People with hard floors want dust and light marks wiped up every day without pushing a mop. They need a cordless, round mopping robot. One press starts it; it wanders through the room, frees itself from walls and corners, and passes under low furniture. It runs on tile, laminate and sealed wood over a damp cloth, and its top gets splashed. The user removes the cloth without tools to wash it, and lifts the robot with one hand without touching the wet cloth.

It charges from the 5 V USB lead that the buyer already packs with other goods, which ends in a 3.5 by 1.35 mm barrel plug.

The buyer makes components and small appliances on its own lines. It wants pieces that repeat from its own tooling and go together on plain benches. Like any firm in that trade, it has or buys in presswork, turning, moulding in plastic and rubber, die casting, extrusion, wire forming, cutting of sheet and cloth, sewing, circuit assembly and catalogue parts.

| Need | Target or limit |
|---|---|
| Yearly volume | 100,000 |
| Height in use | 70 mm at most |
| Width, overall | 300 mm at most |
| Wiped track | 200 mm or wider |
| Mass, dry | 700 g at most |
| Water carried in the cloth | 80 g |
| Speed, at any state of charge | 0.12 m/s or more |
| On-board supply | 3.7 V nominal, 3.5 W at most while cleaning |
| Running time | 1 hour |
| Recharging | 4 hours at most |
| Leaving a wall or corner | within 5 s |
| Pull when carried | 20 N |
| Hand leaning on the top | 50 N |

**Design reasoning**

### What a wet cloth does to a light robot

Drag from the cloth competes with grip at the tyres. I estimate the dry robot at 0.5 kg, of which the cloth and its carrier are about 0.08 kg. With 80 g of water, the cloth presses with 0.16 × 9.81 = 1.6 N, plus about 0.3 N where the body steadies itself on it. At a cloth friction of 0.6, the drag is 1.1 N.

The remaining 0.42 kg weighs 4.1 N. If the tyres carry 92% of that, they grip with 0.6 × 3.8 = 2.3 N. The margin is two to one, so the layout must keep the weight on the tyres.

### Four choices that set the layout

| Question | Chosen | Alternative | Why it loses |
|---|---|---|---|
| Leaving a wall | One motor, with two wheels in a free-swivelling turret | Two motors and a sensing bumper | A second motor (28 g) and gear train, plus a moving gap above wet switches; a random heading is enough here |
| Holding the cloth | Carrier that floats on posts | Cloth fixed to the body | If the pile takes half the body's weight, grip falls to 1.2 N and drag rises to 2.2 N: it stops |
| Motor position | Upright, in front of the turret | On top of the turret | Gearbox floor at 38.6 mm + 27 mm of can + 15 mm of gears and lid = 81 mm; the limit is 70 |
| Lifting | Rear arc of the rim folds up | Fixed bow over the top | 25 mm of finger room over a 60 mm body makes 85 mm |

The body is 230 mm across and 60 mm high, and the cloth 228 mm across. Motor and cell lie toward the front, against the weight of handle and board at the rear.

### One shaft that drives and steers

The drive shaft runs down through the turret's hollow pivot. Its 11-tooth pinion turns an equal planet gear, which drives a 16-tooth crown gear on the axle with 8 teeth. The axle sits 6.8 mm behind the swivel, so that a wall turns the turret.

The shaft torque T also tries to swing the turret. With 16 mm wheel radius and a 44 mm track, the harder-worked tyre must hold T × (1/16 + 1/44).

- Cruising: 1.1 N × 16 mm / 2 = 9 N mm, so that tyre holds 0.8 N. It has 0.6 × 1.9 = 1.1 N, and the heading stays.
- Blocked: the tyre slips at 13 N mm with friction 0.6, or at 31 N mm with 1.4. The turret then swings until the robot can leave.

A greased thrust washer, 22 mm across, adds 3.3 N × 0.15 × 8 mm = 4 N mm of drag, which steadies the heading. The pivot is only 7 mm thick and runs in a long sleeve, so that side load from traction adds little more.

### Motor and reduction

Three spur stages (12:30, 10:30, 10:40) give 30 to 1, and the crown gear doubles it. A 260-can motor turns at 6,000 rpm with 0.8 mN m, so the wheels turn at 100 rpm: π × 0.032 × 100 / 60 = 0.17 m/s.

| At the drive shaft | N mm |
|---|---|
| Needed, cruising | 9 |
| Needed, to slip a tyre | 13 to 31 |
| Motor at rated load, 0.8 × 30 × 0.73 | 17.5 |
| Motor at stall, 4 × 30 × 0.73 | 88 |
| Motor held to 0.7 A, (0.8 + 3.2 × 0.3 / 0.9) × 30 × 0.73 | 41 |

If hair jams wheels and turret together, the whole torque acts on the turret's pinion. A full stall would put 88 / 3.3 = 27 N on its teeth. The controller therefore holds the motor to 0.7 A, which leaves 41 / 3.3 = 12 N, and switches it off after 10 s at that limit.

### Keeping both tyres down

The body can lean until its floor meets the carrier's rim: 2.5 mm at 112 mm radius, or 1.3°. A rigid axle would then lift one tyre by 44 × tan 1.3° = 1.0 mm. The axle therefore runs in a rocker that tilts 2° each way.

The carrier moves 4 mm down and 2.5 mm up. Twelve hook coins, sunk flush in it, hold a loop ring on the cloth in any rotation.

### Water and hands

The chassis is a closed tray. The gearbox case shuts the turret's well, and the mop's posts stand in blind domes. The button has its own closed well, whose holes rise in chimneys. Charging jack and master switch lie under the folded handle.

Four hollow posts under the deck stand 0.2 mm above cups on the gearbox. A leaning palm loads these before the deck can reach the gearbox lid, 1.1 mm below it.

### Materials and processes at 100,000 a year

| Pieces | Material | Process | What it asks of the shape |
|---|---|---|---|
| Shell, chassis, handle, carrier, gearbox, turret and cover | ABS | Injection moulding | 1 to 1.8 mm walls, mostly 1° draft; slides for the shell's port and sockets, one for the handle |
| Button | PC, smoked | Injection moulding | Thin enough for lamps to show through |
| Gears, rocker, sleeve, washer, hubs | Acetal | Injection moulding | Gates off the running faces; nylon would swell in the wet |
| Tyres | TPE | Injection moulding | Stretched over a ridge on the hub |
| Drive shaft, axle, planet pin | Stainless steel 304 | Cold formed from wire | Knurls under pressed pieces |
| Button spring | Stainless steel 304 | Coiled | 0.6 mm wire |
| Top panel | PET | Die cut | Outline and window in one stroke |
| Cloth pad and backing; cell pad | Fabric; foam | Die cut | Flat blanks |
| Board | FR4 | Etched and populated | All components on top |

Motor, 18650 cell, jack, switches, plugs, gear pins, screws, fringe and hook-and-loop are bought.

### Leads that can't be swapped

The leads from cell, motor, master switch and jack end in four different plugs. Those of cell and motor run in slots in the chassis ribs. No wire crosses the swivel.

### Building and opening it

1. Press crown gear and hubs onto the axle in its rocker.
2. Build the drive: motor, turret, gears and lid, then planet gear, axle and turret cover.
3. Fit master switch, jack, drive and board to the chassis. Plug in the cell last.
4. Fit button and handle to the shell, and close the body with four screws from below. Stick on the panel.
5. Hang the carrier on three flange screws and press on the cloth.

For service, the cloth peels off. Three screws free the carrier, and the four body screws lie behind it.

### Check against the brief

| Target | Verdict |
|---|---|
| 100,000 a year | Met: one cavity at an assumed 30 s cycle runs 830 h, or 1,670 h for a piece used twice |
| Height 70 mm | Met: 60 mm |
| Width 300 mm | Met: about 270 mm over the yarn |
| Track 200 mm | Met: 228 mm |
| Mass 700 g | About 500 g estimated; to be weighed |
| 80 g of water | To be tested: 2.3 N of grip against 1.1 N of drag. The pad's 42 cm³ can't hold it all, so what backing and fringe take up must be weighed |
| 0.12 m/s | Met by calculation: 0.17 m/s, and about 0.14 at 3.2 V |
| 3.7 V, 3.5 W | Met for the motor by calculation: 0.4 A × 3.7 V = 1.5 W when running freely. A jam would take 1.3 A × 3.7 V = 4.8 W, so the controller holds the motor to 0.7 A: 0.7 A × 4.2 V = 2.9 W on a full cell, which leaves 0.6 W for controller, lamps and edge sensing, whose draw must still be added up. The drive shaft still gets about 41 N mm, enough to slip a tyre |
| 1 hour | Met: 4.44 Wh / 3.5 W = 1.27 h |
| Recharge in 4 h | To be tested: 1.2 Ah / 0.45 A = 2.7 h, plus the final taper |
| Leaving a corner in 5 s | To be tested |
| 20 N carrying pull | To be tested: under 4 MPa at the trunnions |
| 50 N on the top | To be tested: with the body's weight, 27 N per wheel × 3.85 mm gives 39 MPa in the axle's 3 mm end |
| Lifting clear of the wet cloth | Open: the handle's scoop ends 25 mm up, 8 mm above the fringe's cord, and yarn fills part of that. A fingertip would touch it, so the scoop must go higher |
| Splashed top | To be tested: the button's well has no drain and holds 5.6 mm of water below its chimneys' mouths; the master switch's coaming is 1 mm high. If water gets in, these must change |

Of these weak spots, the first two stay open and I accept the rest:

- The cloth presses with only about 90 Pa (1.9 N over 0.021 m²). It wipes but doesn't scrub, because more pressure would cost grip. If trials show that it leaves light marks, the carrier must be heavier and the tyres grip better.
- On a floor where the cloth grips much better than the tyres, the turret may turn on the spot. With the cloth at 0.6, that starts at a tyre friction of about 0.8 / 1.9 = 0.4. Both must be measured on wet tile, laminate and sealed wood, and the tyre's compound changed if it falls short.
- The turret clears the floor by 4 mm, so higher door sills stop it.
- In a jam, the planet pin loads its ABS socket to roughly 13 MPa until the controller switches the motor off. Without the current limit it would be 28 MPa.
- A raised handle that is forced past its stop slides or tips the robot.

One more I don't accept, because it misses a plain need: nothing senses a stair edge, and the path is random, so the robot can fall on someone below. It mustn't be sold until it senses the edge and stops in time. The model below still lacks this edge sensing. Four things have to be worked out:

- Where sensors can look down on every heading. Inside the cloth's hole they sit less than 79 mm from the turret's axis, which the robot covers in under 0.5 s.
- How their windows keep the tray closed and still see through drops and on dark floors.
- How far the robot runs on after the motor is cut, with a wet and a dry cloth.
- How it gets away from the edge, since the motor turns only one way.

design.py (build123d, millimetres) builds the pieces and their assembly, and ends with product, the parts list, where each made piece names the folder of its shop programs. Its other words: bodies: what moves as one, the first standing still; joins: how the copies of a body hold; joints: a tree, each at 0 in the pose drawn; stops: copies that meet at the end of a range; couples: gears, screws, belts and cables; followers: pushed along until they touch; rolls: how it runs on the floor; springs: their two ends; cables: drawn only; order: each copy with the way it comes from, and how far; show: about six seconds of the product at work; along: threaded on before the wire is fixed; planet: wheels on a carrier; yearly: how many are made in a year; spec: the ratings, loads, sizes and flows of such a product; turn: leaves its place by turning; drives: what moves each axis; tools: tool points with their payload. Part 1 of 2:

FILE: design.py
"""Round bump-and-go mopping robot: one motor drives a swivelling two-wheel turret inside a floating microfibre mop.

The button lies toward +y and the robot sets off toward -y. Housings are drawn at their height above the floor.
The body is balanced over the turret and only steadies itself on the mop, so that the tyres carry over nine tenths of it.
"""

import functools
import math
import random
from collections import namedtuple

from build123d import *
from build123d.topology import SkipClean


WALL, THIN, RIB = 1.8, 1.4, 1.2  # housings; small mouldings; ribs at their root
WALL_ROUND, THIN_ROUND, ROOT_ROUND = WALL / 2, THIN / 2, 0.5  # inside corners: of walls; of thin walls; at ribs and bosses
SKIN_ROUND, SHELL_LEAD_IN = WALL / 4, 0.4  # inside corners behind the skin, which would sink, and at the shell's seat
DRAFT, FINE = 1, 0.5  # degrees: walls; ribs, bosses and bores
RUN, PRESS, END_FLOAT = 0.2, 0.04, 0.3  # play of a running fit, grip of a press fit, play along a shaft
GATE_ROOM = 0.6  # more play where a gate's vestige moves past another piece
BOSS_D, PILOT_D, SCREW_HOLE_D, SOCKET_D = 5.5, 2.1, 2.9, 5.8  # for 2.6 x 8 tapping screws
SCREW_GRIP, SOCKET_DEPTH, SCREW_FLANGE_D = 8, 1, 8

# Shell and panel
BODY_D, HEIGHT, SKIRT_Z, SHOULDER_Z = 230, 60, 14, 56.5
FLOOR_Z = SKIRT_Z + WALL
BEVEL, BLEND, RIM_TOP_R, GUTTER_R, GUTTER_Z, GUTTER_W = 4, 1.5, 101, 98.6, 57, 0.4
DECK_Z, DECK_R, PANEL_D, PANEL_T = 58.5, 96.7, 193, 0.5
CEILING_Z = DECK_Z - WALL
NOTCH_X, NOTCH_FRONT, NOTCH_REAR, NOTCH_SLANT, NOTCH_Z, GROOVE_DEPTH = 113, 7, 18, 20, 56.5, 3
SPRUE_HOLE_D = 6  # where the sprue is drilled out, under the panel
CLOSING_X, CLOSING_Z = 60, 47.6  # the four screws that close the body
CLOSING = [(x, y) for x in (-CLOSING_X, CLOSING_X) for y in (-CLOSING_X, CLOSING_X)]

# Button, in a closed well of the shell
BUTTON_Y, BUTTON_L, BUTTON_W, BUTTON_TOP, BUTTON_PLAY = 74, 36, 23, 59.8, 0.3
STEM_Z, BUTTON_TRAVEL, CHIMNEY_Z, LAMP_X, LAMP_HOLE_D = 47, 1.7, 54, 9.5, 3
BUTTON_STOP_Z = STEM_Z + THIN
BUTTON_FOOT, BUTTON_CHAMFER = BUTTON_STOP_Z + BUTTON_TRAVEL, 0.3  # its foot clears the rounded corner of the well
SPRING_D, SPRING_WIRE, SPRING_COILS, SPRING_FREE = 11, 0.6, 4, 15.5  # 1.4 N at rest, 3.3 N with the switch
SPRING_L = BUTTON_TOP - THIN - BUTTON_STOP_Z

# Handle: rim and side of the rear arc, in one piece
HANDLE_R, HANDLE_LAND_Z, HANDLE_FOOT = 99.9, 58.7, 18  # its inner edge, and its foot behind the fringe
PIVOT_Y, PIVOT_Z, HANDLE_SWING = 22, 51.5, 105  # raised, it leans past centre on the top edge of the rim
TRUNNION_D, TRUNNION_X, KNUCKLE_R, KNUCKLE_X = 5, 105.5, 4.2, 109.2
TRUNNION_FLAT = TRUNNION_D / 2 * math.cos(math.radians(45))
LEDGE_R, LEDGE_Z, POCKET_Z, HANDLE_RIB_Y, SCOOP_W, SCOOP_Z = 97.6, 54.5, 46, 42, 36, 25
HANDLE_RELIEF = ((97.2, 31), (89, 45))  # lets the inner edge swing past the deck

# Chassis
CHASSIS_PLAY, LIP_Z = 0.3, 21
SUMP_Y, SUMP_R, SUMP_Z, WELL_D = -10, 62, 5, 76
SUMP_FLOOR_Z = SUMP_Z + WALL
RIB_ANGLES, WIRE_WAY_R, WIRE_WAY_Z, WIRE_D = (0, 45, 135, 180, 225, 315), 75, 18.6, 1.3
TOWER_BORE, PILLAR_BORE = 7, 4.2

# Mop
FRINGE_R, FRINGE_Z, FRINGE_CORE_R, YARN_D, FRINGE_REPEATS = 119.5, 8.5, 8.5, 2.3, 24
MOP_D, MOP_HOLE_D, PAD_T, BACKING_T, LOOP_T, TAPE_W = 228, 158, 2, 0.5, 1, 4
CARRIER_Z, CARRIER_D, CARRIER_T, CARRIER_LIP = PAD_T + BACKING_T + LOOP_T, 226, 1, 2
COIN_D, COIN_T, COINS, COIN_R = 25, 1, 12, 96
MOP_DROP, MOP_RISE, GUIDE_Z, GUIDE_PLAY, HAT_BORE, DOME_BORE, DOME_Z = 4, 2.5, 8.6, 0.9, 9, 13, 17
GUIDES = [(COIN_R * math.cos(math.radians(a)), COIN_R * math.sin(math.radians(a))) for a in (60, 180, 300)]

# Gear train, 60 to 1
MODULE, PRESSURE_ANGLE, SHIFT, BACKLASH = 0.8, 20, 0.3, 0.14
MOTOR_PINION, PINION, COMPOUND, OUTPUT, SUN, PLANET, CROWN = 12, 10, 30, 40, 11, 8, 16  # teeth
PINION_FORM, WHEEL_FORM = (MODULE, SHIFT, 0.9), (MODULE, -SHIFT, 1)  # module, shift, addendum
SUN_FORM, PLANET_FORM = (0.6, 0.2, 1), (1, 0.4, 0.9)
WHEEL_FACE, PINION_FACE, GEAR_STEP, FIRST_Z, GEAR_HUB_R = 3, 4, 3.6, 40.6, 4.2
SECOND_Z, OUTPUT_Z, MOTOR_PINION_Z = FIRST_Z + GEAR_STEP, FIRST_Z + 2 * GEAR_STEP, FIRST_Z - 0.5
OUTPUT_HUB_TOP = WHEEL_FACE + PINION_FACE - GEAR_STEP
SECOND_AT = MODULE * (PINION + OUTPUT) / 2  # these three from the turret's axis
FIRST_AT = SECOND_AT + MODULE * (PINION + COMPOUND) / 2
MOTOR_AT = FIRST_AT + MODULE * (MOTOR_PINION + COMPOUND) / 2
GEAR_PIN_D, GEAR_PIN_L, GEAR_PIN_Z, SHAFT_D, SHAFT_Z, SHAFT_L = 2, 16, 37.8, 2.5, 27.6, 25.1
CAP_D, CAP_T = 4.8, 1  # closed hubs: each is pressed on until its shaft bottoms
MOTOR_D, MOTOR_L, MOTOR_NOSE_D, MOTOR_HOLES, MOTOR_TAG = 23.8, 26.9, 6.2, 16, (7, 13.5, -25)  # 260 can
MOTOR_SHAFT_D, MOTOR_SHAFT_L = 2, 8

# Gearbox
CASE_Z, CASE_WALL, CASE_SPLIT_Z, LID_Z, LID_BOSS_Z = 37, 1.6, 47, 53.6, 55.6
PIN_BORE_Z, HUB_BORE_Z = GEAR_PIN_Z + GEAR_PIN_L + RUN, SHAFT_Z + SHAFT_L + CAP_T + END_FLOAT + GATE_ROOM  # ends of the lid's bores
CASE_FLOOR_Z, TRAY_RADII, EAR_D, CASE_FLANGE = CASE_Z + CASE_WALL, (19.6, 13.6), 9, 1
EAR_X, CUP_BORE, CUP_Z, LID_EARS = 32, 6, 46, [(0, -24), (-20, 43), (20, 43)]
CASE_EARS = [(x, y) for x in (-EAR_X, EAR_X) for y in (-EAR_X, EAR_X)]
LID_SCREW_Z = CASE_SPLIT_Z + SOCKET_DEPTH + CASE_WALL

# Turret
WHEEL_D, WHEEL_W, TRACK, HUB_D, HUB_BOSS_D, RIDGE_W, RIDGE_H, TREADS = 32, 7, 44, 26, 7, 2, 0.6, 24
TYRE_STRETCH = 0.03
AXLE_Z, TRAIL = WHEEL_D / 2, 6.8  # the axle runs behind the swivel, so that a wall turns it
TURRET_D, TURRET_TOP, TURRET_BOTTOM, TURRET_BEVEL, TURRET_BOSS_Z, TURRET_SCREWS = 72, 35.2, 4, 2.5, 23, 56
CHAMBER, CHAMBER_WALL, DRAIN_D, DRAINS = (33.6, 30), 2, 3, 22  # round the crown gear
WHEEL_SLOT = (9.2, 28)
PIVOT_D, SLEEVE_D, SLEEVE_FLANGE_D, SLEEVE_FLANGE_T = 7, 9.8, 12, 1  # slim and long, so that the turret swivels under full pull
WASHER_D, WASHER_T = 22, 1
PIVOT_FOOT, PIVOT_TOP, JOURNAL_L = 33.3, OUTPUT_Z - 2 * END_FLOAT, 3
THRUST_Z, SEAT_TOP = TURRET_TOP + WASHER_T, PIVOT_TOP - SLEEVE_FLANGE_T
SLEEVE_L = SEAT_TOP - THRUST_Z - RUN
SUN_Z, SUN_FACE, PLANET_Z, PLANET_FACES = SHAFT_Z - CAP_T, 3, 23.3, (2.7, 3.7)
PLANET_BOSS_Z, PLANET_PIN_L, PIN_HEAD_D, PIN_HEAD_T = PLANET_Z + sum(PLANET_FACES) + END_FLOAT, 11.1, 4.5, 0.8
CROWN_RADII, CROWN_TOOTH_H, CROWN_X, CROWN_T = (8, 9.4), 2.1, 5.8, 1.6
CROWN_TOOTH = ((2.3, 0.75), (3, 0.3))  # widths at root and tip, inner end then outer; free at full tilt and float

# Rocker: it tilts the axle, so that both tyres carry the same load
ROCKER, CHEEK_T, BAR_T, ROCKER_H, ROCK = (36, 24.8), 3, 2, 8, 2
ROCKER_PIN_D, ROCKER_COLLAR_D = 4, 6.5
AXLE_D, CROWN_SEAT_D, HUB_SEAT_D, HUB_SEAT_L = 4.5, 3.8, 3, 6
AXLE_SHOULDER = (ROCKER[0] + END_FLOAT) / 2
CROWN_L = ROCKER[0] / 2 - CHEEK_T - CROWN_X - END_FLOAT - RUN

# Electrics
BOARD_Y, BOARD_Z, BOARD_L, BOARD_W, BOARD_T, BOARD_CORNER = 77, 37, 54, 34, 1.6, 2
BOARD_TOP = BOARD_Z + BOARD_T
BOARD_HOLES = [(x, y) for x in (-22, 22) for y in (-12, 12)]
# No two leads have the same plug, so that none goes into another's header
HEADERS = {"cell": (22, -3.6, "PH", 3), "motor": (22, 4.6, "PH", 2), "master": (-22, -4, "EH", 2), "jack": (-22, 4, "ZH", 2)}  # x, y, series, poles
Series = namedtuple("Series", "pitch hole_d pin_d ends width offset height mated")  # ends: length beyond the pins; offset: of the body from them
JST = {"PH": Series(2, 0.75, 0.6, 3.9, 4.5, 0.55, 6, 8), "EH": Series(2.5, 1, 0.7, 5, 3.8, 0.3, 6, 8.1), "ZH": Series(1.5, 0.73, 0.5, 3, 3.5, 0.45, 4.5, 5.6)}
HEADER_WALL, HEADER_FLOOR, HEADER_TAIL, JACK_WIRE_D = 0.5, 1.2, 3.4, 1  # the ZH plug takes 26 AWG
TACT_W, TACT_BODY_H, TACT_H, TACT_STROKE, TACT_LEGS, TACT_HOLE_D = 6, 3.6, 5.5, 1, (6.5, 4.5), 1.1  # 6 x 6 tactile switch
CELL_Y, CELL_Z, CELL_D, CELL_L, CRADLE, SADDLES = -85, 27, 18.4, 68, (69, 19), 40  # protected 18650
CELL_PAD, CELL_PAD_CORNER = (50, 12, 3), 1
JACK_Z, JACK_FRONT, JACK_W, JACK_L, JACK_PORT_D, JACK_TAGS = 32, 109.6, 7, 11, 8, (0, 2.4)  # 3.5 x 1.35 barrel jack under the handle
MASTER_R, MASTER_ANGLE, MASTER_Z, MASTER_HOLES, MASTER_FLANGE_T, MASTER_PILOT_D = 105, 120, 47.6, 19, 0.5, 1.7  # under the handle
MASTER_BODY, MASTER_TAGS, MASTER_TAG_L, KNOB_W, KNOB_H, MASTER_TRAVEL, COAMING_H = (6, 12, 7), 6, 3.5, 3, 10, 3, 1
MASTER_PLACE = Rotation(0, 0, MASTER_ANGLE) * Location((MASTER_R, 0, 0))

CUT = Mode.SUBTRACT


def lean(height, angle=DRAFT):
    return height * math.tan(math.radians(angle))


def level(z):
    return Plane.XY.offset(z)


def half_section(*points):
    """An outline of (r, z) points to revolve about Z; a third number rounds that corner."""
    with BuildSketch(Plane.XZ) as section:
        Polygon(*[point[:2] for point in points], align=None)
        for r, z, radius in (point for point in points if len(point) == 3):
            fillet(section.vertices().sort_by_distance((r, z, 0))[0], radius)
    return section.sketch


def rod(d, z0, z1, mode=Mode.ADD):
    """A parallel pin or hole at each current location."""
    with Locations((0, 0, (z0 + z1) / 2)):
        Cylinder(d / 2, abs(z1 - z0), mode=mode)


def stud(d, root, tip, mode=Mode.ADD, draft=FINE):
    """A drafted boss or cored hole at each current location: d across at its tip, wider at its root."""
    radii = (d / 2 + lean(abs(tip - root), draft), d / 2)
    with Locations((0, 0, (root + tip) / 2)):
        Cone(*(radii if tip > root else radii[::-1]), abs(tip - root), mode=mode)


def block(length, width, z0, z1, mode=Mode.ADD):
    with Locations((0, 0, (z0 + z1) / 2)):
        Box(length, width, abs(z1 - z0), mode=mode)


def lead_in(d, z, way, mode=CUT):
    """A chamfer at the mouth of a bore that runs from z in that direction."""
    stud(d - 0.2, z, z + way * 0.4, mode, 45)


def roots(piece, z, way=1):
    """The sharp inside corners where walls, ribs and bosses rise (way 1) or hang (way -1) from a face at height z."""
    floors = [face for face in piece.faces().filter_by(Plane.XY) if abs(face.center().Z - z) < 0.001 and face.normal_at().Z * way > 0]
    rims = {edge for face in floors for edge in face.edges()}
    return ShapeList(edge for face in piece.faces() for edge in face.edges()
                     if edge in rims and face.distance_to(edge @ 0.5 + Vector(0, 0, 0.1 * way)) < 0.02)


def wall_r(z, inset=0):
    """The radius of the body's side at height z."""
    return BODY_D / 2 - inset - lean(z - SKIRT_Z)


def notch_y(x, start):
    """A slanted side of the notches, which passes y = start at NOTCH_X."""
    return start + lean(NOTCH_X - abs(x), NOTCH_SLANT)


def notch_front(z, inset=0):
    """Where the front side of the notches starts at height z, or the face behind a wall of that thickness."""
    return NOTCH_FRONT + (lean(HEIGHT - z, FINE) - inset) / math.cos(math.radians(NOTCH_SLANT))


def side_outline(foot, inset=0):
    """The side from its foot up over the bevel to the rim, or the face behind a wall of that thickness."""
    mitre = inset * 0.4
    return [(wall_r(foot, inset), foot), (wall_r(SHOULDER_Z - mitre, inset), SHOULDER_Z - mitre, BLEND),
            (wall_r(SHOULDER_Z) - BEVEL - mitre, HEIGHT - inset, BLEND)]


def drum_section(inset=0):
    """Half of the body's section, or of the room behind a wall of that thickness."""
    mitre = inset * 0.4
    return half_section(
        (0, FLOOR_Z), *side_outline(FLOOR_Z, inset), (RIM_TOP_R + inset / 2, HEIGHT - inset, BLEND),
        (GUTTER_R + GUTTER_W / 2 + mitre, GUTTER_Z - inset), (GUTTER_R - GUTTER_W / 2 - mitre, GUTTER_Z - inset),
        (DECK_R - mitre, DECK_Z - inset), (0, DECK_Z - inset))


def behind_notches(z, start):
    """The plan of all that lies behind one side of the two notches."""
    far, near = BODY_D * 0.55, DECK_R - 8
    right = [(far, far), (far, notch_y(far, start)), (near, notch_y(near, start))]
    with BuildSketch(level(z)) as plan:
        Polygon(*right[::-1], *[(-x, y) for x, y in right], align=None)
    return plan.sketch


def stop_y(z):
    """The face that the raised handle's back lies against."""
    over = math.radians(HANDLE_SWING - 90)
    return PIVOT_Y - (HEIGHT - PIVOT_Z) / math.cos(over) - (z - PIVOT_Z) * math.tan(over)


def handle_bed(grow=0):
    """The step in the rear half that the handle folds over: a set-back side, a ledge, and a pocket in front of each knuckle."""
    top, far = HEIGHT + 1, BODY_D * 0.54
    r, floor, ledge = KNUCKLE_R - grow, POCKET_Z - grow, LEDGE_Z - grow
    toe, heel = (PIVOT_Y - r, PIVOT_Z), (PIVOT_Y + math.sqrt(r**2 - (ledge - PIVOT_Z)**2), ledge)
    with BuildPart() as bed:
        extrude(behind_notches(top, notch_front(top, grow)), FLOOR_Z - 1 - top, taper=FINE)
        stud(2 * wall_r(NOTCH_Z - grow, GROOVE_DEPTH + grow), FLOOR_Z - 2, NOTCH_Z - grow, CUT, DRAFT)
        with BuildSketch(Plane.YZ):
            with BuildLine():
                Polyline(heel, (far, ledge), (far, top), (stop_y(top) - grow, top), (stop_y(floor) - grow, floor), (toe[0] - lean(PIVOT_Z - floor), floor), toe)
                ThreePointArc(toe, (PIVOT_Y, PIVOT_Z + r), heel)
            make_face()
        extrude(amount=far, both=True)
        with BuildSketch(level(top)):  # the knuckles' ends are set back from the handle's side
            with Locations((0, PIVOT_Y)), GridLocations(KNUCKLE_X + far, 0, 2, 1):
                Rectangle(far - KNUCKLE_X, 2 * KNUCKLE_R + 1)
        extrude(amount=floor - top, taper=FINE)
        stud(2 * (LEDGE_R - grow - lean(top + 1 - GUTTER_Z)), floor - 1, top + 1, CUT, DRAFT)
    return bed.part


def button_plan(z, grow, ends=0):
    with BuildSketch(level(z)) as plan:
        with Locations((0, BUTTON_Y)):
            SlotOverall(BUTTON_L + 2 * (grow + ends), BUTTON_W + 2 * grow)
    return plan.sketch


def knob_window(z, grow=0):
    with BuildSketch(level(z)) as plan:
        with Locations(MASTER_PLACE):
            Rectangle(KNOB_W + 1 + 2 * grow, KNOB_W + MASTER_TRAVEL + 1 + 2 * grow)
    return plan.sketch


CHIMNEYS = [(0, BOSS_D + 2 * RUN), (-LAMP_X, LAMP_HOLE_D), (LAMP_X, LAMP_HOLE_D)]  # x and bore: the button's stem, and two lamps


@functools.cache
def shell_skin():
    """The outside of the shell, as one solid. Chimneys and a coaming keep spilt water out of the holes in it."""
    with BuildPart() as skin:
        revolve(drum_section(), Axis.Z)
        add(handle_bed(), mode=CUT)
        # Under the panel, both ends of the well stand clear of the button's gate
        extrude(button_plan(DECK_Z, BUTTON_PLAY, GATE_ROOM), BUTTON_STOP_Z - DECK_Z, taper=FINE, mode=CUT)
        for x, bore in CHIMNEYS:
            with Locations((x, BUTTON_Y)):
                stud(bore + 2 * RIB, BUTTON_STOP_Z, CHIMNEY_Z)
        fillet(roots(skin, BUTTON_STOP_Z), ROOT_ROUND)
        extrude(knob_window(LEDGE_Z, RIB), COAMING_H)
    return skin.part


@functools.cache
def shell_room():
    with BuildPart() as room:
        revolve(drum_section(WALL), Axis.Z)
        add(handle_bed(WALL), mode=CUT)
        extrude(button_plan(CEILING_Z, BUTTON_PLAY + THIN, GATE_ROOM), STEM_Z - CEILING_Z, taper=FINE, mode=CUT)
        with BuildSketch(level(PIVOT_Z + KNUCKLE_R)):  # bosses round the handle's sockets
            with Locations((0, PIVOT_Y)), GridLocations(TRUNNION_X - RUN - WALL + BODY_D / 2, 0, 2, 1):
                Rectangle(BODY_D / 2 - TRUNNION_X + RUN + WALL, 2 * KNUCKLE_R)
        extrude(amount=-2 * KNUCKLE_R, taper=FINE, mode=CUT)
    return room.part


def jack_port(reach):
    """The hole for the charging plug, from inside the rear wall out to y = reach."""
    with BuildPart() as port:
        with Locations(Plane((0, 0, JACK_Z), z_dir=(0, 1, 0))):
            stud(JACK_PORT_D, reach, JACK_FRONT, draft=DRAFT)
    return port.part


def handle_sockets(reach):
    """The blind sockets of the handle's trunnions, out to x = reach."""
    with BuildPart() as sockets:
        with Locations(*[Plane((0, PIVOT_Y, PIVOT_Z), z_dir=(side, 0, 0)) for side in (1, -1)]):
            stud(TRUNNION_D + RUN, reach, TRUNNION_X - RUN)
    return sockets.part


def shell_moulding():
    with BuildPart() as shell:
        add(shell_skin())
        add(shell_room(), mode=CUT)
        extrude(body_plan(FLOOR_Z, WALL - SHELL_LEAD_IN), SHELL_LEAD_IN + RUN, taper=45, mode=CUT)  # clears the root of the chassis's lip
        fillet(roots(shell, CEILING_Z, -1) + roots(shell, LEDGE_Z - WALL, -1).sort_by(Axis.Y)[2:], SKIN_ROUND)  # sharp beside the two knuckles
        with BuildSketch(level(CEILING_Z)):  # ribs from boss to boss under the deck
            with Locations((-CLOSING_X, 0), (CLOSING_X, 0)):
                Rectangle(RIB - 0.1, 2 * CLOSING_X + 16)
            with Locations(CLOSING):
                Rectangle(16, RIB - 0.1)
        extrude(amount=-4, taper=FINE)
        with Locations(CLOSING):
            stud(BOSS_D, CEILING_Z, CLOSING_Z)
        with Locations(CASE_EARS):  # posts that take a load on the deck past the gears
            stud(CUP_BORE + 2 * RIB, CEILING_Z, CUP_Z + RUN)
            stud(CUP_BORE, CUP_Z + RUN, CEILING_Z, CUT)
        for x, bore in CHIMNEYS:
            with Locations((x, BUTTON_Y)):
                stud(bore, STEM_Z, CHIMNEY_Z, CUT)
        extrude(knob_window(LEDGE_Z - WALL, 0.3), WALL + COAMING_H, taper=6, mode=CUT)
        with BuildSketch(level(CEILING_Z)):  # saddles that hold the cell down
            with Locations((0, CELL_Y)):
                Rectangle(SADDLES, THIN)
                with GridLocations(SADDLES, 0, 2, 1):
                    Rectangle(THIN, 14)
        extrude(amount=CELL_Z + 6.5 - CEILING_Z, taper=FINE)
        with Locations((0, CELL_Y, CELL_Z)):
            Cylinder(CELL_D / 2, CELL_L, rotation=(0, 90, 0), mode=CUT)
        with BuildSketch(level(LEDGE_Z - WALL)):  # rib that holds the jack down
            with Locations((0, JACK_FRONT - JACK_L / 2 + 1)):
                Rectangle(THIN, JACK_L)
        extrude(amount=JACK_Z + JACK_W / 2 - LEDGE_Z + WALL, taper=FINE)
        fillet(roots(shell, CEILING_Z, -1), ROOT_ROUND)
        with Locations(CLOSING):
            stud(PILOT_D, CLOSING_Z, CEILING_Z, CUT)
        add(jack_port(BODY_D / 2), mode=CUT)
        add(handle_sockets(BODY_D / 2), mode=CUT)
    return shell.part


def make_shell():
    with BuildPart() as shell:
        add(shell_moulding())
        rod(SPRUE_HOLE_D, CEILING_Z, DECK_Z, CUT)
    return shell.part


def make_top_panel():
    with BuildPart() as panel:
        with BuildSketch():
            Circle(PANEL_D / 2)
            add(button_plan(0, BUTTON_PLAY), mode=CUT)
        extrude(amount=PANEL_T)
    return panel.part


def handle_room():
    """What the handle covers; its roof rises a little toward the axis."""
    roof = HEIGHT - WALL + lean(BODY_D / 2 - HANDLE_R)
    with BuildPart() as room:
        revolve(half_section((0, HANDLE_FOOT), *side_outline(HANDLE_FOOT, WALL), (HANDLE_R - 1, roof), (0, roof)), Axis.Z)
    return room.part


def finger_scoop():
    with BuildPart() as scoop:
        with BuildSketch(Plane.XZ.offset(-BODY_D * 0.65)):
            with Locations((0, HANDLE_FOOT)):
                Trapezoid(SCOOP_W, 2 * (SCOOP_Z - HANDLE_FOOT), 60)
        extrude(amount=BODY_D * 0.65 - MASTER_R)
    return scoop.part


def trunnions():
    """Round, with a flat behind and one on top, so that the core and a slide from the front can form them. Their tips slope as a lead-in."""
    r, flat, root = TRUNNION_D / 2, TRUNNION_FLAT, math.sqrt(wall_r(PIVOT_Z, WALL / 2)**2 - PIVOT_Y**2)
    with BuildPart() as pins:
        with BuildSketch(Plane.YZ.offset(TRUNNION_X)):
            with Locations((PIVOT_Y, PIVOT_Z)):
                Circle(r)
                Polygon((flat, flat), (-2 * r, flat - lean(3 * r)), (-2 * r, -2 * r), (flat - lean(3 * r), -2 * r), align=None, mode=Mode.INTERSECT)
        extrude(amount=root - TRUNNION_X)
        split(bisect_by=Plane((TRUNNION_X + 0.1, PIVOT_Y + flat, PIVOT_Z + flat), z_dir=(1, lean(1, 8), lean(1, 2))))
        mirror(about=Plane.YZ)
    return pins.part


def handle_span():
    """All that lies behind the handle's two end faces."""
    with BuildPart() as span:
        extrude(behind_notches(HANDLE_FOOT, NOTCH_REAR - lean(HEIGHT - HANDLE_FOOT, FINE)), HEIGHT + 1 - HANDLE_FOOT, taper=FINE)
    return span.part


def make_handle():
    """Each end springs out 3.5 mm to pass its knuckle; a load on it draws them in. Folded, it covers jack and master switch."""
    rib, swing = lean(HEIGHT - LEDGE_Z), HEIGHT - PIVOT_Z
    relief = [(HANDLE_RELIEF[0][0] + 2, 0), *HANDLE_RELIEF]
    with BuildPart(mode=Mode.PRIVATE) as rest:  # the rib that it lies on
        revolve(half_section((HANDLE_R, HANDLE_LAND_Z), (HANDLE_R + rib, LEDGE_Z), (HANDLE_R + THIN, LEDGE_Z), (HANDLE_R + THIN + rib, HANDLE_LAND_Z)), Axis.Z)
        split(bisect_by=Plane((0, HANDLE_RIB_Y, HANDLE_LAND_Z), z_dir=(0, 1, 1)))
    with BuildPart() as handle:
        revolve(half_section((HANDLE_R, HANDLE_FOOT), *side_outline(HANDLE_FOOT), (RIM_TOP_R, HEIGHT, BLEND), (HANDLE_R, HANDLE_LAND_Z)), Axis.Z)
        add(handle_room(), mode=CUT)
        add(handle_span(), mode=Mode.INTERSECT)
        add(rest.part)
        with BuildSketch(level(LEDGE_Z)):
            Polygon(*relief, *[(-x, y) for x, y in relief[::-1]], align=None)
        extrude(amount=HEIGHT - LEDGE_Z, mode=CUT)
        with BuildSketch(Plane.YZ):  # the ends are eased to turn in their pockets
            Polygon((PIVOT_Y, HEIGHT), (PIVOT_Y - swing, HEIGHT), (PIVOT_Y - swing, HEIGHT - lean(swing, 15)), align=None)
        extrude(amount=BODY_D / 2, both=True, mode=CUT)
        add(finger_scoop(), mode=CUT)
        add(trunnions())
    return handle.part


def button_room():
    with BuildPart() as room:
        with BuildSketch(level(BUTTON_FOOT)):
            SlotOverall(BUTTON_L - 2 * THIN, BUTTON_W - 2 * THIN)
        extrude(amount=BUTTON_TOP - THIN - BUTTON_FOOT, taper=DRAFT)
    return room.part


def make_button():
    """Smoked, so that the lamps glow through it. Its skirt lands on the well's floor before the switch bottoms;
    the flange screw in its stem keeps it in the shell and presses the switch."""
    with BuildPart() as button:
        with BuildSketch(level(BUTTON_FOOT)):
            SlotOverall(BUTTON_L, BUTTON_W)
        extrude(amount=BUTTON_TOP - BUTTON_FOOT, taper=DRAFT)
        chamfer(button.faces().sort_by(Axis.Z)[-1].edges(), 0.6)
        chamfer(button.faces().sort_by(Axis.Z)[0].edges(), BUTTON_CHAMFER)
        add(button_room(), mode=CUT)
        fillet(roots(button, BUTTON_TOP - THIN, -1), THIN_ROUND)
        stud(BOSS_D, BUTTON_TOP - THIN, STEM_Z)
        stud(PILOT_D, STEM_Z, BUTTON_TOP - THIN, CUT)
    return button.part


def make_button_spring():
    with BuildPart() as spring:
        rod(SPRING_D, 0, SPRING_L)
        rod(SPRING_D - 2 * SPRING_WIRE, 0, SPRING_L, CUT)
    return spring.part


def on_master(y, z=0):
    """A point on the master switch's middle line."""
    return tuple((MASTER_PLACE * Location((0, y, z))).position)


def pillars():
    """Places, floor, top and pilot hole of the pillars under the gearbox, the board and the master switch."""
    return [(CASE_EARS, SUMP_FLOOR_Z, CASE_Z, PILOT_D), ([(x, BOARD_Y + y) for x, y in BOARD_HOLES], FLOOR_Z, BOARD_Z, PILOT_D),
            ([on_master(side * MASTER_HOLES / 2) for side in (-1, 1)], FLOOR_Z, MASTER_Z, MASTER_PILOT_D)]


def chassis_hollows():
    """The turret's well, the domes over the mop's guides and the hollows of towers and pillars, all open below."""
    with BuildPart() as hollows:
        with Locations(GUIDES):
            stud(DOME_BORE, SKIRT_Z, DOME_Z)
        with Locations(CLOSING):
            stud(TOWER_BORE, SKIRT_Z, CLOSING_Z - WALL)
        for places, floor, top, _ in pillars():
            with Locations(places):
                stud(PILLAR_BORE, floor - WALL, top - SCREW_GRIP - THIN)
        fillet([hollow.edges().sort_by(Axis.Z)[-1] for hollow in hollows.solids()], THIN_ROUND)
        stud(WELL_D, SUMP_Z, CASE_Z)
    return hollows.part


def sump(top, inset=0):
    """The sunken middle of the chassis up to that height, or the room in it."""
    r, floor = SUMP_R - inset, SUMP_Z + inset
    with BuildPart() as dish:
        section = half_section((0, floor), (r - lean(SKIRT_Z - floor), floor, 3 - inset), (r + lean(top - SKIRT_Z), top), (0, top))
        revolve(Location((0, SUMP_Y, 0)) * section, Axis((0, SUMP_Y, 0), (0, 0, 1)))
    return dish.part


def body_plan(z, inset=0):
    """The shell's plan at height z, set in by that much."""
    with BuildSketch(level(z)) as plan:
        Circle(wall_r(z, inset))
        add(behind_notches(0, notch_front(z, inset)), mode=CUT)
        Circle(wall_r(z, inset + GROOVE_DEPTH))
    return plan.sketch


def cross(z, width):
    """Two diagonals from ear to ear of the gearbox case."""
    with BuildSketch(level(z)) as plan:
        with PolarLocations(0, 2, 45, 180):
            Rectangle(2 * math.hypot(EAR_X, EAR_X), width)
    return plan.sketch


def make_chassis():
    """A closed tray: its floor runs out under the shell's edge, and nothing passes through it but the turret's well and four screws."""
    lip, rib_start = WALL + CHASSIS_PLAY, WELL_D / 2
    with BuildPart() as chassis:
        stud(2 * wall_r(LIP_Z, lip), FLOOR_Z, LIP_Z, draft=DRAFT)
        extrude(behind_notches(LIP_Z, notch_front(LIP_Z, lip)), FLOOR_Z - LIP_Z, taper=FINE, mode=CUT)
        stud(2 * wall_r(LIP_Z, lip + GROOVE_DEPTH), FLOOR_Z, LIP_Z, draft=DRAFT)
        chamfer(chassis.faces().sort_by(Axis.Z)[-1].edges(), 0.6)
        extrude(body_plan(LIP_Z, lip + THIN), FLOOR_Z - LIP_Z, taper=DRAFT, mode=CUT)
        rod(BODY_D, SKIRT_Z, FLOOR_Z)  # full round under the handle too, so that it lands on the carrier's rim on every side
        fillet(chassis.faces().filter_by(Plane.XY).group_by(Axis.Z)[1].sort_by(SortBy.AREA)[-1].edges(), WALL_ROUND)  # inside the lip
        fillet(roots(chassis, FLOOR_Z), SKIN_ROUND)  # outside it, where the shell seats
        with BuildSketch(level(FLOOR_Z)):
            for angle in RIB_ANGLES:
                rib_end = wall_r(LIP_Z, lip + THIN - 0.5 + GROOVE_DEPTH * (0 < angle < 180))
                with PolarLocations((rib_start + rib_end) / 2, 1, angle):
                    Rectangle(rib_end - rib_start, RIB)
        extrude(amount=LIP_Z - FLOOR_Z, taper=FINE)
        with BuildSketch(level(LIP_Z)):  # slots that guide the wires
            for angle in RIB_ANGLES:
                with PolarLocations(WIRE_WAY_R, 1, angle):
                    Rectangle(4 * WIRE_D, 4)
        extrude(amount=WIRE_WAY_Z - WIRE_D - LIP_Z, taper=DRAFT, mode=CUT)
        add(sump(SKIRT_Z))
        add(sump(LIP_Z, WALL), mode=CUT)
        stud(WELL_D + 2 * CASE_WALL, SUMP_FLOOR_Z, CASE_Z)
        extrude(cross(SUMP_FLOOR_Z, WALL), CASE_Z - SCREW_GRIP - THIN - SUMP_FLOOR_Z, taper=FINE)  # ties the pillars to the well
        with Locations(CLOSING):
            stud(TOWER_BORE + 2 * CASE_WALL, FLOOR_Z, CLOSING_Z + SOCKET_DEPTH)
            stud(SOCKET_D, CLOSING_Z + SOCKET_DEPTH, CLOSING_Z, CUT, 20)
            rod(SCREW_HOLE_D, CLOSING_Z - WALL, CLOSING_Z, CUT)
        for places, floor, top, pilot in pillars():
            with Locations(places):
                stud(PILLAR_BORE + 2 * THIN, floor, top - SCREW_GRIP)
                stud(BOSS_D, top - SCREW_GRIP, top)
                stud(pilot, top, top - SCREW_GRIP, CUT)
        with Locations(GUIDES):
            stud(DOME_BORE + 2 * CASE_WALL, FLOOR_Z, DOME_Z + WALL)
        add(chassis_hollows(), mode=CUT)
        with Locations(GUIDES):  # the posts that the mop hangs on
            stud(BOSS_D, DOME_Z, GUIDE_Z)
            stud(PILOT_D, GUIDE_Z, DOME_Z + 0.3, CUT)

        # Cradle of the cell, with a gap for its lead
        with BuildSketch(level(FLOOR_Z)):
            with Locations((0, CELL_Y)):
                RectangleRounded(CRADLE[0] + 2 * CASE_WALL, CRADLE[1] + 2 * CASE_WALL, WALL_ROUND + CASE_WALL)
        extrude(amount=CELL_Z + 2 - FLOOR_Z, taper=FINE)
        with BuildSketch(level(CELL_Z + 2)):
            with Locations((0, CELL_Y)):
                RectangleRounded(CRADLE[0] + 0.2, CRADLE[1] + 0.2, WALL_ROUND)
        extrude(amount=FLOOR_Z - CELL_Z - 2, taper=FINE, mode=CUT)
        with BuildSketch(level(CELL_Z + 2)):
            with Locations((CRADLE[0] / 2, CELL_Y)):
                Rectangle(6, 5 * WIRE_D)
        extrude(amount=-6, taper=DRAFT, mode=CUT)

        # Slot of the jack
        with BuildSketch(level(FLOOR_Z)):
            with Locations((0, JACK_FRONT - JACK_L / 2 - RIB)):
                Rectangle(JACK_W + 2 * CASE_WALL + 0.2, JACK_L + 1)
        extrude(amount=JACK_Z - 1.5 - FLOOR_Z, taper=FINE)
        with BuildSketch(level(JACK_Z - 1.5)):
            with Locations((0, JACK_FRONT - JACK_L / 2)):
                Rectangle(JACK_W + 0.2, JACK_L + 0.2)
        extrude(amount=1.5 - JACK_W / 2, mode=CUT)
        with BuildSketch(level(JACK_Z - JACK_W / 2)):
            with Locations((0, JACK_FRONT - JACK_L / 2 - 1)), GridLocations(JACK_W / 2 + 0.6, 0, 2, 1):
                Rectangle(JACK_W / 2 - 0.6, JACK_L - 2.4)
        extrude(amount=FLOOR_Z - JACK_Z + JACK_W / 2, taper=FINE, mode=CUT)

        # Roots of walls, ribs and bosses; the master switch's pillars are tied to the lip instead
        fillet(roots(chassis, SUMP_FLOOR_Z) + roots(chassis, SKIRT_Z, -1), WALL_ROUND)
        fillet([edge for edge in roots(chassis, FLOOR_Z) if edge.distance_to(on_master(0, FLOOR_Z)) > MASTER_HOLES]
               + roots(chassis, DOME_Z, -1), ROOT_ROUND)
    return chassis.part


def coin_places():
    return PolarLocations(COIN_R, COINS, 180 / COINS)


def carrier_hollows():
    """The pockets of the hook coins and the insides of the three hats, all open below."""
    with BuildPart() as hollows:
        with coin_places():
            stud(COIN_D + 0.5, CARRIER_Z, CARRIER_Z + COIN_T, draft=10)
        with Locations(GUIDES):
            stud(HAT_BORE, CARRIER_Z, GUIDE_Z + MOP_DROP)
    return hollows.part


def make_mop_carrier():
    """A flat plate that lies on the whole cloth, with its hook coins sunk flush. Its hats float and tilt on the chassis's posts;
    its rim backs the fringe at a wall and is what the body leans on."""
    inner, outer, top, rim_z = MOP_HOLE_D / 2, CARRIER_D / 2, CARRIER_Z + CARRIER_T, SKIRT_Z - MOP_RISE
    rim, hat_z = lean(rim_z - CARRIER_Z), GUIDE_Z + MOP_DROP
    with BuildPart() as carrier:
        revolve(half_section((inner, CARRIER_Z), (outer, CARRIER_Z), (outer - rim, rim_z), (outer - RIB, rim_z), (outer - RIB - rim, top),
                             (inner + RIB + rim, top), (inner + RIB, top + CARRIER_LIP), (inner + rim, top + CARRIER_LIP)), Axis.Z)
        with coin_places():
            stud(COIN_D + 0.5 + 2 * CARRIER_T, top, top + COIN_T, draft=10)
        with Locations(GUIDES):
            stud(HAT_BORE + 2 * RIB, top, hat_z + RIB)
            rod(BOSS_D + GUIDE_PLAY, hat_z, hat_z + RIB, CUT)
            lead_in(BOSS_D + GUIDE_PLAY, hat_z + RIB, -1)
        fillet(roots(carrier, top), ROOT_ROUND)
        add(carrier_hollows(), mode=CUT)
    return carrier.part


def cloth_ring(thickness, d=MOP_D):
    with BuildPart() as ring:
        with BuildSketch():
            Circle(d / 2)
            Circle(MOP_HOLE_D / 2, mode=CUT)
        extrude(amount=thickness)
    return ring.part


def make_mop_pad():
    return cloth_ring(PAD_T)


def make_mop_backing():
    return cloth_ring(BACKING_T)


def make_loop_ring():
    """Loop all round, so that every hook coin takes hold however the cloth is turned."""
    return cloth_ring(LOOP_T, MOP_D - 2 * TAPE_W)


def make_hook_coin():
    with BuildPart() as coin:
        rod(COIN_D, 0, COIN_T)
    return coin.part


def yarn_ends(span):
    """Root, direction and length of each end of yarn in one repeat of the fringe; none touches another."""
    dice, ends, taken = random.Random(1), [], []
    margin = math.degrees(0.8 * YARN_D / FRINGE_R)
    turned = lambda p, a: (p[0] * math.cos(math.radians(a)) - p[1] * math.sin(math.radians(a)), p[0] * math.sin(math.radians(a)) + p[1] * math.cos(math.radians(a)), p[2])
    for _ in range(12000):
        around, up = dice.uniform(margin, span - margin), math.radians(dice.uniform(-48, 108))
        outward = (math.cos(up), 0, math.sin(up))
        foot = (FRINGE_R + FRINGE_CORE_R * outward[0], 0, FRINGE_Z + FRINGE_CORE_R * outward[2])
        length = dice.uniform(2, 4.5) + 3.5 * math.cos(up + 0.9)**3 + 1
        tip = [f + length * (o + dice.uniform(-0.7, 0.7)) for f, o in zip(foot, outward)]
        tip[2] = max(tip[2], 0.6 * YARN_D)
        way = [(t - f) / math.dist(tip, foot) for t, f in zip(tip, foot)]
        if sum(w * o for w, o in zip(way, outward)) < 0.72 or foot[0] + way[0] * length < BODY_D / 2 + YARN_D:
            continue
        spots = [turned([f + w * length * k / 5 for f, w in zip(foot, way)], around) for k in range(6)]
        if foot[2] + way[2] * length > YARN_D / 2 and all(math.dist(a, b) > 1.15 * YARN_D for a in spots for b in taken):
            way = Vector(turned(way, around))
            ends.append((Vector(spots[0]) - way * YARN_D, way, length + YARN_D))
            taken += [turned(spot, a) for a in (0, span, -span) for spot in spots]
    return ends


def make_fringe():
    """Chenille trim: a cord set with yarn ends, on a tape that is sewn to the backing. It cups the carrier's rim and centres the cloth."""
    span, seam, cloth, hug = 360 / FRINGE_REPEATS, MOP_D / 2, PAD_T + BACKING_T, CARRIER_D / 2 + RUN
    on_cord = lambda a: (FRINGE_R + FRINGE_CORE_R * math.cos(math.radians(a)), FRINGE_Z + FRINGE_CORE_R * math.sin(math.radians(a)))
    with BuildPart() as repeat:
        with BuildSketch(Plane.XZ):
            with BuildLine():
                Polyline(on_cord(116), (BODY_D / 2 + 0.4, SKIRT_Z - MOP_RISE - 0.5), (hug, CARRIER_Z + 4), (hug, CARRIER_Z),
                         (seam - TAPE_W, CARRIER_Z), (seam - TAPE_W, cloth), (seam, cloth), (seam, 0), on_cord(-90))
                ThreePointArc(on_cord(-90), on_cord(0), on_cord(116))
            make_face()
        revolve(axis=Axis.Z, revolution_arc=span)
    with SkipClean():
        tufted = repeat.solid().fuse(*[Solid.make_cylinder(YARN_D / 2, length, Plane(root, z_dir=way)) for root, way, length in yarn_ends(span)])
        return tufted.fuse(*[tufted.rotate(Axis.Z, k * span) for k in range(1, FRINGE_REPEATS)], glue=True)


def gear_outline(z, teeth, first, form):
    """Involute teeth at height z, the first centred on that angle."""
    (module, shift, addendum), angle = form, math.radians(PRESSURE_ANGLE)
    pitch = module * teeth / 2
    base, root = pitch * math.cos(angle), pitch - module * (1.25 - shift)
    tip, start = pitch + module * (addendum + shift), max(base, root)
    involute = lambda a: math.tan(a) - a
    thickness = module * (math.pi / 2 + 2 * shift * math.tan(angle)) - BACKLASH / 2

    def flank(r, side):
        a = side * (thickness / (2 * pitch) + involute(angle) - involute(math.acos(min(base / r, 1))))
        return r * math.cos(a), r * math.sin(a)

    with BuildSketch(mode=Mode.PRIVATE) as tooth:
        with BuildLine():
            for side in (-1, 1):
                ThreePointArc(*[flank(r, side) for r in (start, (start + tip) / 2, tip)])
            Line(flank(tip, -1), flank(tip, 1))
            Polyline(flank(start, -1), flank(root - 0.5, -1), flank(root - 0.5, 1), flank(start, 1))
        make_face()
    with BuildSketch(level(z)) as outline:
        Circle(root)
        with PolarLocations(0, teeth, first):
            add(tooth.sketch)
    return outline.sketch


MOTOR_PINION_BORE = CASE_Z + MOTOR_SHAFT_L - MOTOR_PINION_Z  # depths of the blind bores
OUTPUT_BORE = SHAFT_Z + SHAFT_L - OUTPUT_Z


def make_motor_pinion():
    with BuildPart() as gear:
        extrude(gear_outline(0, MOTOR_PINION, -90, PINION_FORM), PINION_FACE, dir=(0, 0, 1))
        rod(CAP_D, PINION_FACE, MOTOR_PINION_BORE + CAP_T)
        rod(MOTOR_SHAFT_D - PRESS, 0, MOTOR_PINION_BORE, CUT)
        lead_in(MOTOR_SHAFT_D - PRESS, 0, 1)
    return gear.part


def make_turret_pinion():
    """The sun of the turret. When the robot is lifted, the turret hangs on its hub."""
    top = PIVOT_FOOT - END_FLOAT - SUN_Z
    with BuildPart() as gear:
        extrude(gear_outline(0, SUN, 90, SUN_FORM), SUN_FACE, dir=(0, 0, 1))
        stud(CAP_D, SUN_FACE, top)
        rod(SHAFT_D - PRESS, CAP_T, top, CUT)
        lead_in(SHAFT_D - PRESS, top, -1)
    return gear.part


def make_planet_gear():
    """Its upper teeth run on the turret pinion, its lower ones drive the crown gear."""
    with BuildPart() as gear:
        extrude(gear_outline(0, PLANET, 0, PLANET_FORM), PLANET_FACES[0], dir=(0, 0, 1))
        extrude(gear_outline(PLANET_FACES[0], SUN, 180 / SUN - 90, SUN_FORM), PLANET_FACES[1], dir=(0, 0, 1))
        rod(SHAFT_D + RUN, 0, sum(PLANET_FACES), CUT)
        lead_in(SHAFT_D + RUN, 0, 1)
    return gear.part


def web_r(teeth):
    """Where a wheel's thin web meets its rim."""
    return MODULE * (teeth / 2 - 1.25 - SHIFT) - 2


def toothed_wheel(teeth):
    """A gear wheel with its web thinned from both sides; a gap between two teeth faces +y."""
    web = web_r(teeth)
    with BuildPart() as wheel:
        extrude(gear_outline(0, teeth, 90 + 180 / teeth, WHEEL_FORM), WHEEL_FACE, dir=(0, 0, 1))
        for face, floor, hub in ((0, 0.6, GEAR_HUB_R), (WHEEL_FACE, WHEEL_FACE - 0.6, GEAR_HUB_R + 1)):
            revolve(half_section((hub, face), (web, face), (web - 0.2, floor), (hub + 0.2, floor)), Axis.Z, mode=CUT)
    return wheel.part


def make_compound_gear():
    """First and second gear are the same moulding."""
    with BuildPart() as gear:
        add(toothed_wheel(COMPOUND))
        extrude(gear_outline(WHEEL_FACE, PINION, -90, PINION_FORM), PINION_FACE, dir=(0, 0, 1))
        rod(GEAR_PIN_D + RUN, 0, WHEEL_FACE + PINION_FACE, CUT)
        lead_in(GEAR_PIN_D + RUN, 0, 1)
    return gear.part


def make_output_gear():
    """Its closed hub runs in the lid. When the robot is lifted, its collar rests on the sleeve."""
    with BuildPart() as gear:
        add(toothed_wheel(OUTPUT))
        rod(CAP_D, OUTPUT_HUB_TOP, OUTPUT_BORE + CAP_T)
        chamfer(gear.faces().sort_by(Axis.Z)[-1].edges(), 0.3)
        rod(HUB_BOSS_D, 0, OUTPUT_HUB_TOP)
        rod(SLEEVE_D, -END_FLOAT, WHEEL_FACE / 2)
        rod(SHAFT_D - PRESS, -END_FLOAT, OUTPUT_BORE, CUT)
        lead_in(SHAFT_D - PRESS, -END_FLOAT, 1)
    return gear.part


def make_crown_gear():
    """Teeth stand on z = 0, the face that meets the axle's shoulder, and thin at their tips toward their outer ends, where the pressure angle grows."""
    with BuildPart(mode=Mode.PRIVATE) as tooth:
        for r, (root, tip) in zip(CROWN_RADII, CROWN_TOOTH):
            with BuildSketch(Plane.YZ.offset(r)):
                Polygon((-root / 2, 0), (root / 2, 0), (tip / 2, CROWN_TOOTH_H), (-tip / 2, CROWN_TOOTH_H), align=None)
        loft()
    with BuildPart() as gear:
        rod(2 * CROWN_RADII[1] + 0.4, -CROWN_T, 0)
        stud(HUB_BOSS_D, -CROWN_T, -CROWN_L)
        with PolarLocations(0, CROWN, 180 / CROWN):
            add(tooth.part)
        rod(CROWN_SEAT_D - PRESS, -CROWN_L, 0, CUT)
    return gear.part


def wire_profile(d, length):
    end = d / 10
    return [(0, 0), (d / 2 - end, 0), (d / 2, end), (d / 2, length - end), (d / 2 - end, length), (0, length)]


def round_pin(profile):
    with BuildPart() as pin:
        revolve(half_section(*profile), Axis.Z)
    return pin.part


def make_drive_shaft():
    """Knurled under the turret pinion and the output gear."""
    return round_pin(wire_profile(SHAFT_D, SHAFT_L))


def planet_pin_profile():
    head = PIN_HEAD_D / 2
    return [(0, -PIN_HEAD_T), (head - 0.3, -PIN_HEAD_T), (head, 0.3 - PIN_HEAD_T), (head, 0), (SHAFT_D / 2, 0), *wire_profile(SHAFT_D, PLANET_PIN_L)[3:]]


def make_planet_pin():
    """Knurled at its point, and pressed into the turret until it bottoms."""
    return round_pin(planet_pin_profile())


def axle_profile():
    """From the middle of the track along z: a shoulder for each hub, and one for the crown gear."""
    r, crown, hub, end = AXLE_D / 2, CROWN_SEAT_D / 2, HUB_SEAT_D / 2, AXLE_SHOULDER + HUB_SEAT_L
    return [(0, -end), (hub - 0.3, -end), (hub, 0.3 - end), (hub, -AXLE_SHOULDER), (r, -AXLE_SHOULDER), (r, CROWN_X), (crown, CROWN_X),
            (crown, AXLE_SHOULDER - 0.3), (crown - 0.1, AXLE_SHOULDER), (hub, AXLE_SHOULDER), (hub, end - 0.3), (hub - 0.3, end), (0, end)]


def make_axle():
    """Knurled under both hubs and the crown gear."""
    return round_pin(axle_profile())


def rocker_bores(reach):
    """The axle's two bearings, from inside the cheeks out to x = reach."""
    with BuildPart() as bores:
        for side, d in ((-1, AXLE_D), (1, CROWN_SEAT_D)):
            with Locations(Plane((0, 0, 0), z_dir=(side, 0, 0))):
                rod(d + RUN, ROCKER[0] / 2 - CHEEK_T - 0.5, reach)
    return bores.part

def make_rocker():
    """A frame round the crown gear: the axle runs in its cheeks, and its two pins lie between turret and cover."""
    collar, tip = CHAMBER[1] / 2 - CHAMBER_WALL - END_FLOAT / 2, CHAMBER[1] / 2 + 0.3
    with BuildPart() as rocker:
        with BuildSketch():
            RectangleRounded(*ROCKER, 2)
            RectangleRounded(ROCKER[0] - 2 * CHEEK_T, ROCKER[1] - 2 * BAR_T, 1.5, mode=CUT)
        extrude(amount=ROCKER_H / 2, both=True, taper=FINE)
        with Locations(*[Plane((0, 0, 0), z_dir=(0, side, 0)) for side in (-1, 1)]):
            rod(ROCKER_COLLAR_D, ROCKER[1] / 2 - 1, collar)
            rod(ROCKER_PIN_D, collar, tip)
        add(rocker_bores(ROCKER[0] / 2), mode=CUT)
    return rocker.part


def tray_outline(z, inset=0):
    """The gearbox's plan: round the output gear at one end and the motor at the other."""
    big, small = (r - inset for r in TRAY_RADII)
    sine = (big - small) / MOTOR_AT
    cosine = math.sqrt(1 - sine**2)
    near, far = (big * cosine, big * sine), (small * cosine, MOTOR_AT + small * sine)
    with BuildSketch(level(z)) as outline:
        with BuildLine():
            ThreePointArc((-near[0], near[1]), (0, -big), near)
            Line(near, far)
            ThreePointArc(far, (0, MOTOR_AT + small), (-far[0], far[1]))
            Line((-far[0], far[1]), (-near[0], near[1]))
        make_face()
    return outline.sketch


def arms(z, ends, width):
    """An arm with a round end out to each of the ends: from the gearbox's middle line, or from the turret's axis for those round the well."""
    with BuildSketch(level(z)) as plan:
        for x, y in ends:
            start = Vector(0, y if y > EAR_X else 0)
            way = Vector(x, y) - start
            with Locations(start + way / 2):
                SlotCenterToCenter(way.length, width, rotation=math.degrees(math.atan2(way.Y, way.X)))
    return plan.sketch


def pivot_d(z):
    return PIVOT_D - 2 * lean(z - TURRET_TOP)


def sleeve_seat():
    with BuildPart() as seat:
        stud(SLEEVE_D - PRESS - 2 * lean(SEAT_TOP - THRUST_Z, FINE), SEAT_TOP, THRUST_Z)
        lead_in(SLEEVE_D, SEAT_TOP, -1, Mode.ADD)
    return seat.part


def make_pivot_sleeve():
    """Greased. Its flange, on z = 0, is shut in between the case and the output gear."""
    with BuildPart() as sleeve:
        stud(SLEEVE_D - 2 * lean(SLEEVE_L, FINE), 0, -SLEEVE_L)
        rod(SLEEVE_FLANGE_D, 0, SLEEVE_FLANGE_T)
        stud(pivot_d(PIVOT_TOP) + RUN, -SLEEVE_L, SLEEVE_FLANGE_T, CUT, DRAFT)
    return sleeve.part


def make_gearbox_case():
    """Its floor closes the well and carries the motor, the gear pins and the turret's sleeve. Four ribs take the wheels' load out to the cups."""
    spigot, rise = WELL_D / 2 - RUN, CASE_SPLIT_Z - CASE_FLOOR_Z
    with BuildPart() as case:
        rod(WELL_D + 2 * CASE_WALL, CASE_Z, CASE_FLOOR_Z)
        for plan in (tray_outline(CASE_Z, -CASE_FLANGE), arms(CASE_Z, CASE_EARS + LID_EARS, EAR_D + 2 * CASE_FLANGE)):
            extrude(plan, CASE_WALL, dir=(0, 0, 1))
        revolve(half_section((spigot, CASE_Z), (spigot, CASE_Z - 1.5), (spigot - 0.5, CASE_Z - 2), (spigot - RIB, CASE_Z - 2), (spigot - RIB, CASE_Z)), Axis.Z)
        extrude(tray_outline(CASE_FLOOR_Z), rise, dir=(0, 0, 1), taper=DRAFT)
        extrude(arms(CASE_FLOOR_Z, LID_EARS, RIB), rise - 1, dir=(0, 0, 1), taper=FINE)
        extrude(cross(CASE_FLOOR_Z, THIN), CUP_Z - CASE_FLOOR_Z, dir=(0, 0, 1), taper=FINE)
        extrude(tray_outline(CASE_SPLIT_Z, CASE_WALL - 0.1), rise, dir=(0, 0, -1), taper=DRAFT, mode=CUT)
        extrude(cross(CASE_FLOOR_Z, THIN), FIRST_Z + WHEEL_FACE - CASE_FLOOR_Z, dir=(0, 0, 1), taper=FINE)
        with Locations(LID_EARS):
            stud(BOSS_D, CASE_FLOOR_Z, CASE_SPLIT_Z + SOCKET_DEPTH)
        with Locations(CASE_EARS):
            stud(EAR_D, CASE_FLOOR_Z, CUP_Z)
        stud(SLEEVE_D + 2 * CASE_WALL, CASE_FLOOR_Z, SEAT_TOP, draft=DRAFT)
        fillet(roots(case, CASE_FLOOR_Z), CASE_WALL / 2)
        with Locations(CASE_EARS):
            stud(CUP_BORE, CUP_Z, CASE_FLOOR_Z, CUT)
            rod(SCREW_HOLE_D, CASE_Z, CASE_FLOOR_Z, CUT)
        rod(WASHER_D, THRUST_Z, CASE_Z)
        fillet(roots(case, CASE_Z, -1).filter_by(lambda edge: edge.radius < spigot - RIB / 2), ROOT_ROUND)  # inside the spigot
        add(sleeve_seat(), mode=CUT)
        for y, z in ((FIRST_AT, FIRST_Z), (SECOND_AT, SECOND_Z)):
            with Locations((0, y)):
                stud(5, CASE_FLOOR_Z, z)
                rod(GEAR_PIN_D, GEAR_PIN_Z, z, CUT)
                lead_in(GEAR_PIN_D, z, -1)
        fillet(roots(case, CASE_FLOOR_Z), ROOT_ROUND)
        with Locations(LID_EARS):
            stud(PILOT_D, CASE_SPLIT_Z + SOCKET_DEPTH, CASE_FLOOR_Z, CUT)
        with Locations((0, MOTOR_AT)):
            rod(MOTOR_NOSE_D + 0.1, CASE_Z, CASE_FLOOR_Z, CUT)
            with GridLocations(MOTOR_HOLES, 0, 2, 1):
                rod(2.3, CASE_Z, CASE_FLOOR_Z, CUT)
    return case.part


def lid_room():
    with BuildPart() as room:
        extrude(tray_outline(CASE_SPLIT_Z, CASE_WALL), LID_Z - THIN - CASE_SPLIT_Z, dir=(0, 0, 1), taper=DRAFT)
        fillet(room.faces().sort_by(Axis.Z)[-1].edges(), THIN_ROUND)
        with Locations(LID_EARS):
            stud(SOCKET_D, CASE_SPLIT_Z, CASE_SPLIT_Z + SOCKET_DEPTH, draft=10)
    return room.part


def make_gearbox_lid():
    """The output gear's bore runs on past its hub, clear of the gate there."""
    stack, pin_bore = WHEEL_FACE + PINION_FACE + END_FLOAT, GEAR_PIN_D + 0.1
    bearings = [(FIRST_AT, FIRST_Z + stack, pin_bore, PIN_BORE_Z), (SECOND_AT, SECOND_Z + stack, pin_bore, PIN_BORE_Z), (0, SECOND_Z + stack, CAP_D + RUN, HUB_BORE_Z)]
    with BuildPart() as lid:
        extrude(tray_outline(CASE_SPLIT_Z, 0.15), LID_Z - CASE_SPLIT_Z, dir=(0, 0, 1), taper=DRAFT)
        fillet(lid.faces().sort_by(Axis.Z)[-1].edges(), THIN_ROUND + THIN)
        extrude(arms(CASE_SPLIT_Z, LID_EARS, EAR_D - 0.6), LID_SCREW_Z - CASE_SPLIT_Z, dir=(0, 0, 1))
        add(lid_room(), mode=CUT)
        with Locations(LID_EARS):
            rod(SCREW_HOLE_D, CASE_SPLIT_Z, LID_SCREW_Z, CUT)
        for y, z, bore, end in bearings:
            with Locations((0, y)):
                stud(bore + 2 * THIN, LID_Z - THIN, z, draft=DRAFT)
                rod(bore + 2 * THIN, LID_Z, LID_BOSS_Z)
                rod(bore, z, end, CUT)
                lead_in(bore, z, 1)
        fillet(roots(lid, LID_Z - THIN, -1) + roots(lid, LID_Z), ROOT_ROUND)
    return lid.part


def make_thrust_washer():
    """Greased, and wide enough to drag by 4 to 5 N mm: that holds the heading against a wet cloth, but not against a wall."""
    with BuildPart() as washer:
        rod(WASHER_D, 0, WASHER_T)
        rod(PIVOT_D + 2 * RUN, 0, WASHER_T, CUT)
    return washer.part


def axle_chamber(root):
    """Walls round the crown gear from root to the axle's level, with half of each seat for the rocker's pins.
    The end walls stop the rocker's tilt, and take an overload straight from its cheeks."""
    rise, inside = AXLE_Z - root, CHAMBER[1] - 2 * CHAMBER_WALL
    spread = 2 * lean(abs(rise), FINE)
    window = ROCKER_H / 2 / math.cos(math.radians(ROCK)) + lean(CHAMBER[0] / 2, ROCK)
    with BuildPart() as chamber:
        with BuildSketch(level(root)):
            with Locations((0, TRAIL)):
                RectangleRounded(CHAMBER[0] + spread, CHAMBER[1] + spread, 1)
        extrude(amount=rise, taper=FINE)
        with BuildSketch(level(AXLE_Z)):
            with Locations((0, TRAIL)):
                RectangleRounded(CHAMBER[0] - 2 * THIN, inside, WALL_ROUND)
        extrude(amount=-rise, taper=FINE, mode=CUT)
        with BuildSketch(level(AXLE_Z)):
            with Locations((0, TRAIL)):
                Rectangle(TRACK, inside)
        extrude(amount=math.copysign(window, -rise), taper=FINE, mode=CUT)
        with Locations((0, TRAIL, AXLE_Z)):
            Cylinder((ROCKER_PIN_D + RUN) / 2, TRACK, rotation=(90, 0, 0), mode=CUT)
    return chamber.part


def turret_room():
    inside, roof = TURRET_D / 2 - THIN, TURRET_TOP - THIN
    with BuildPart() as room:
        revolve(half_section((0, AXLE_Z), (inside, AXLE_Z), (inside - lean(roof - AXLE_Z), roof, 0.8), (0, roof)), Axis.Z)
    return room.part


def pivot_bore():
    """Clears the drive shaft above its journal."""
    with BuildPart() as bore:
        stud(SHAFT_D + 2 * RUN, PIVOT_TOP, PIVOT_FOOT + JOURNAL_L, draft=DRAFT)
    return bore.part
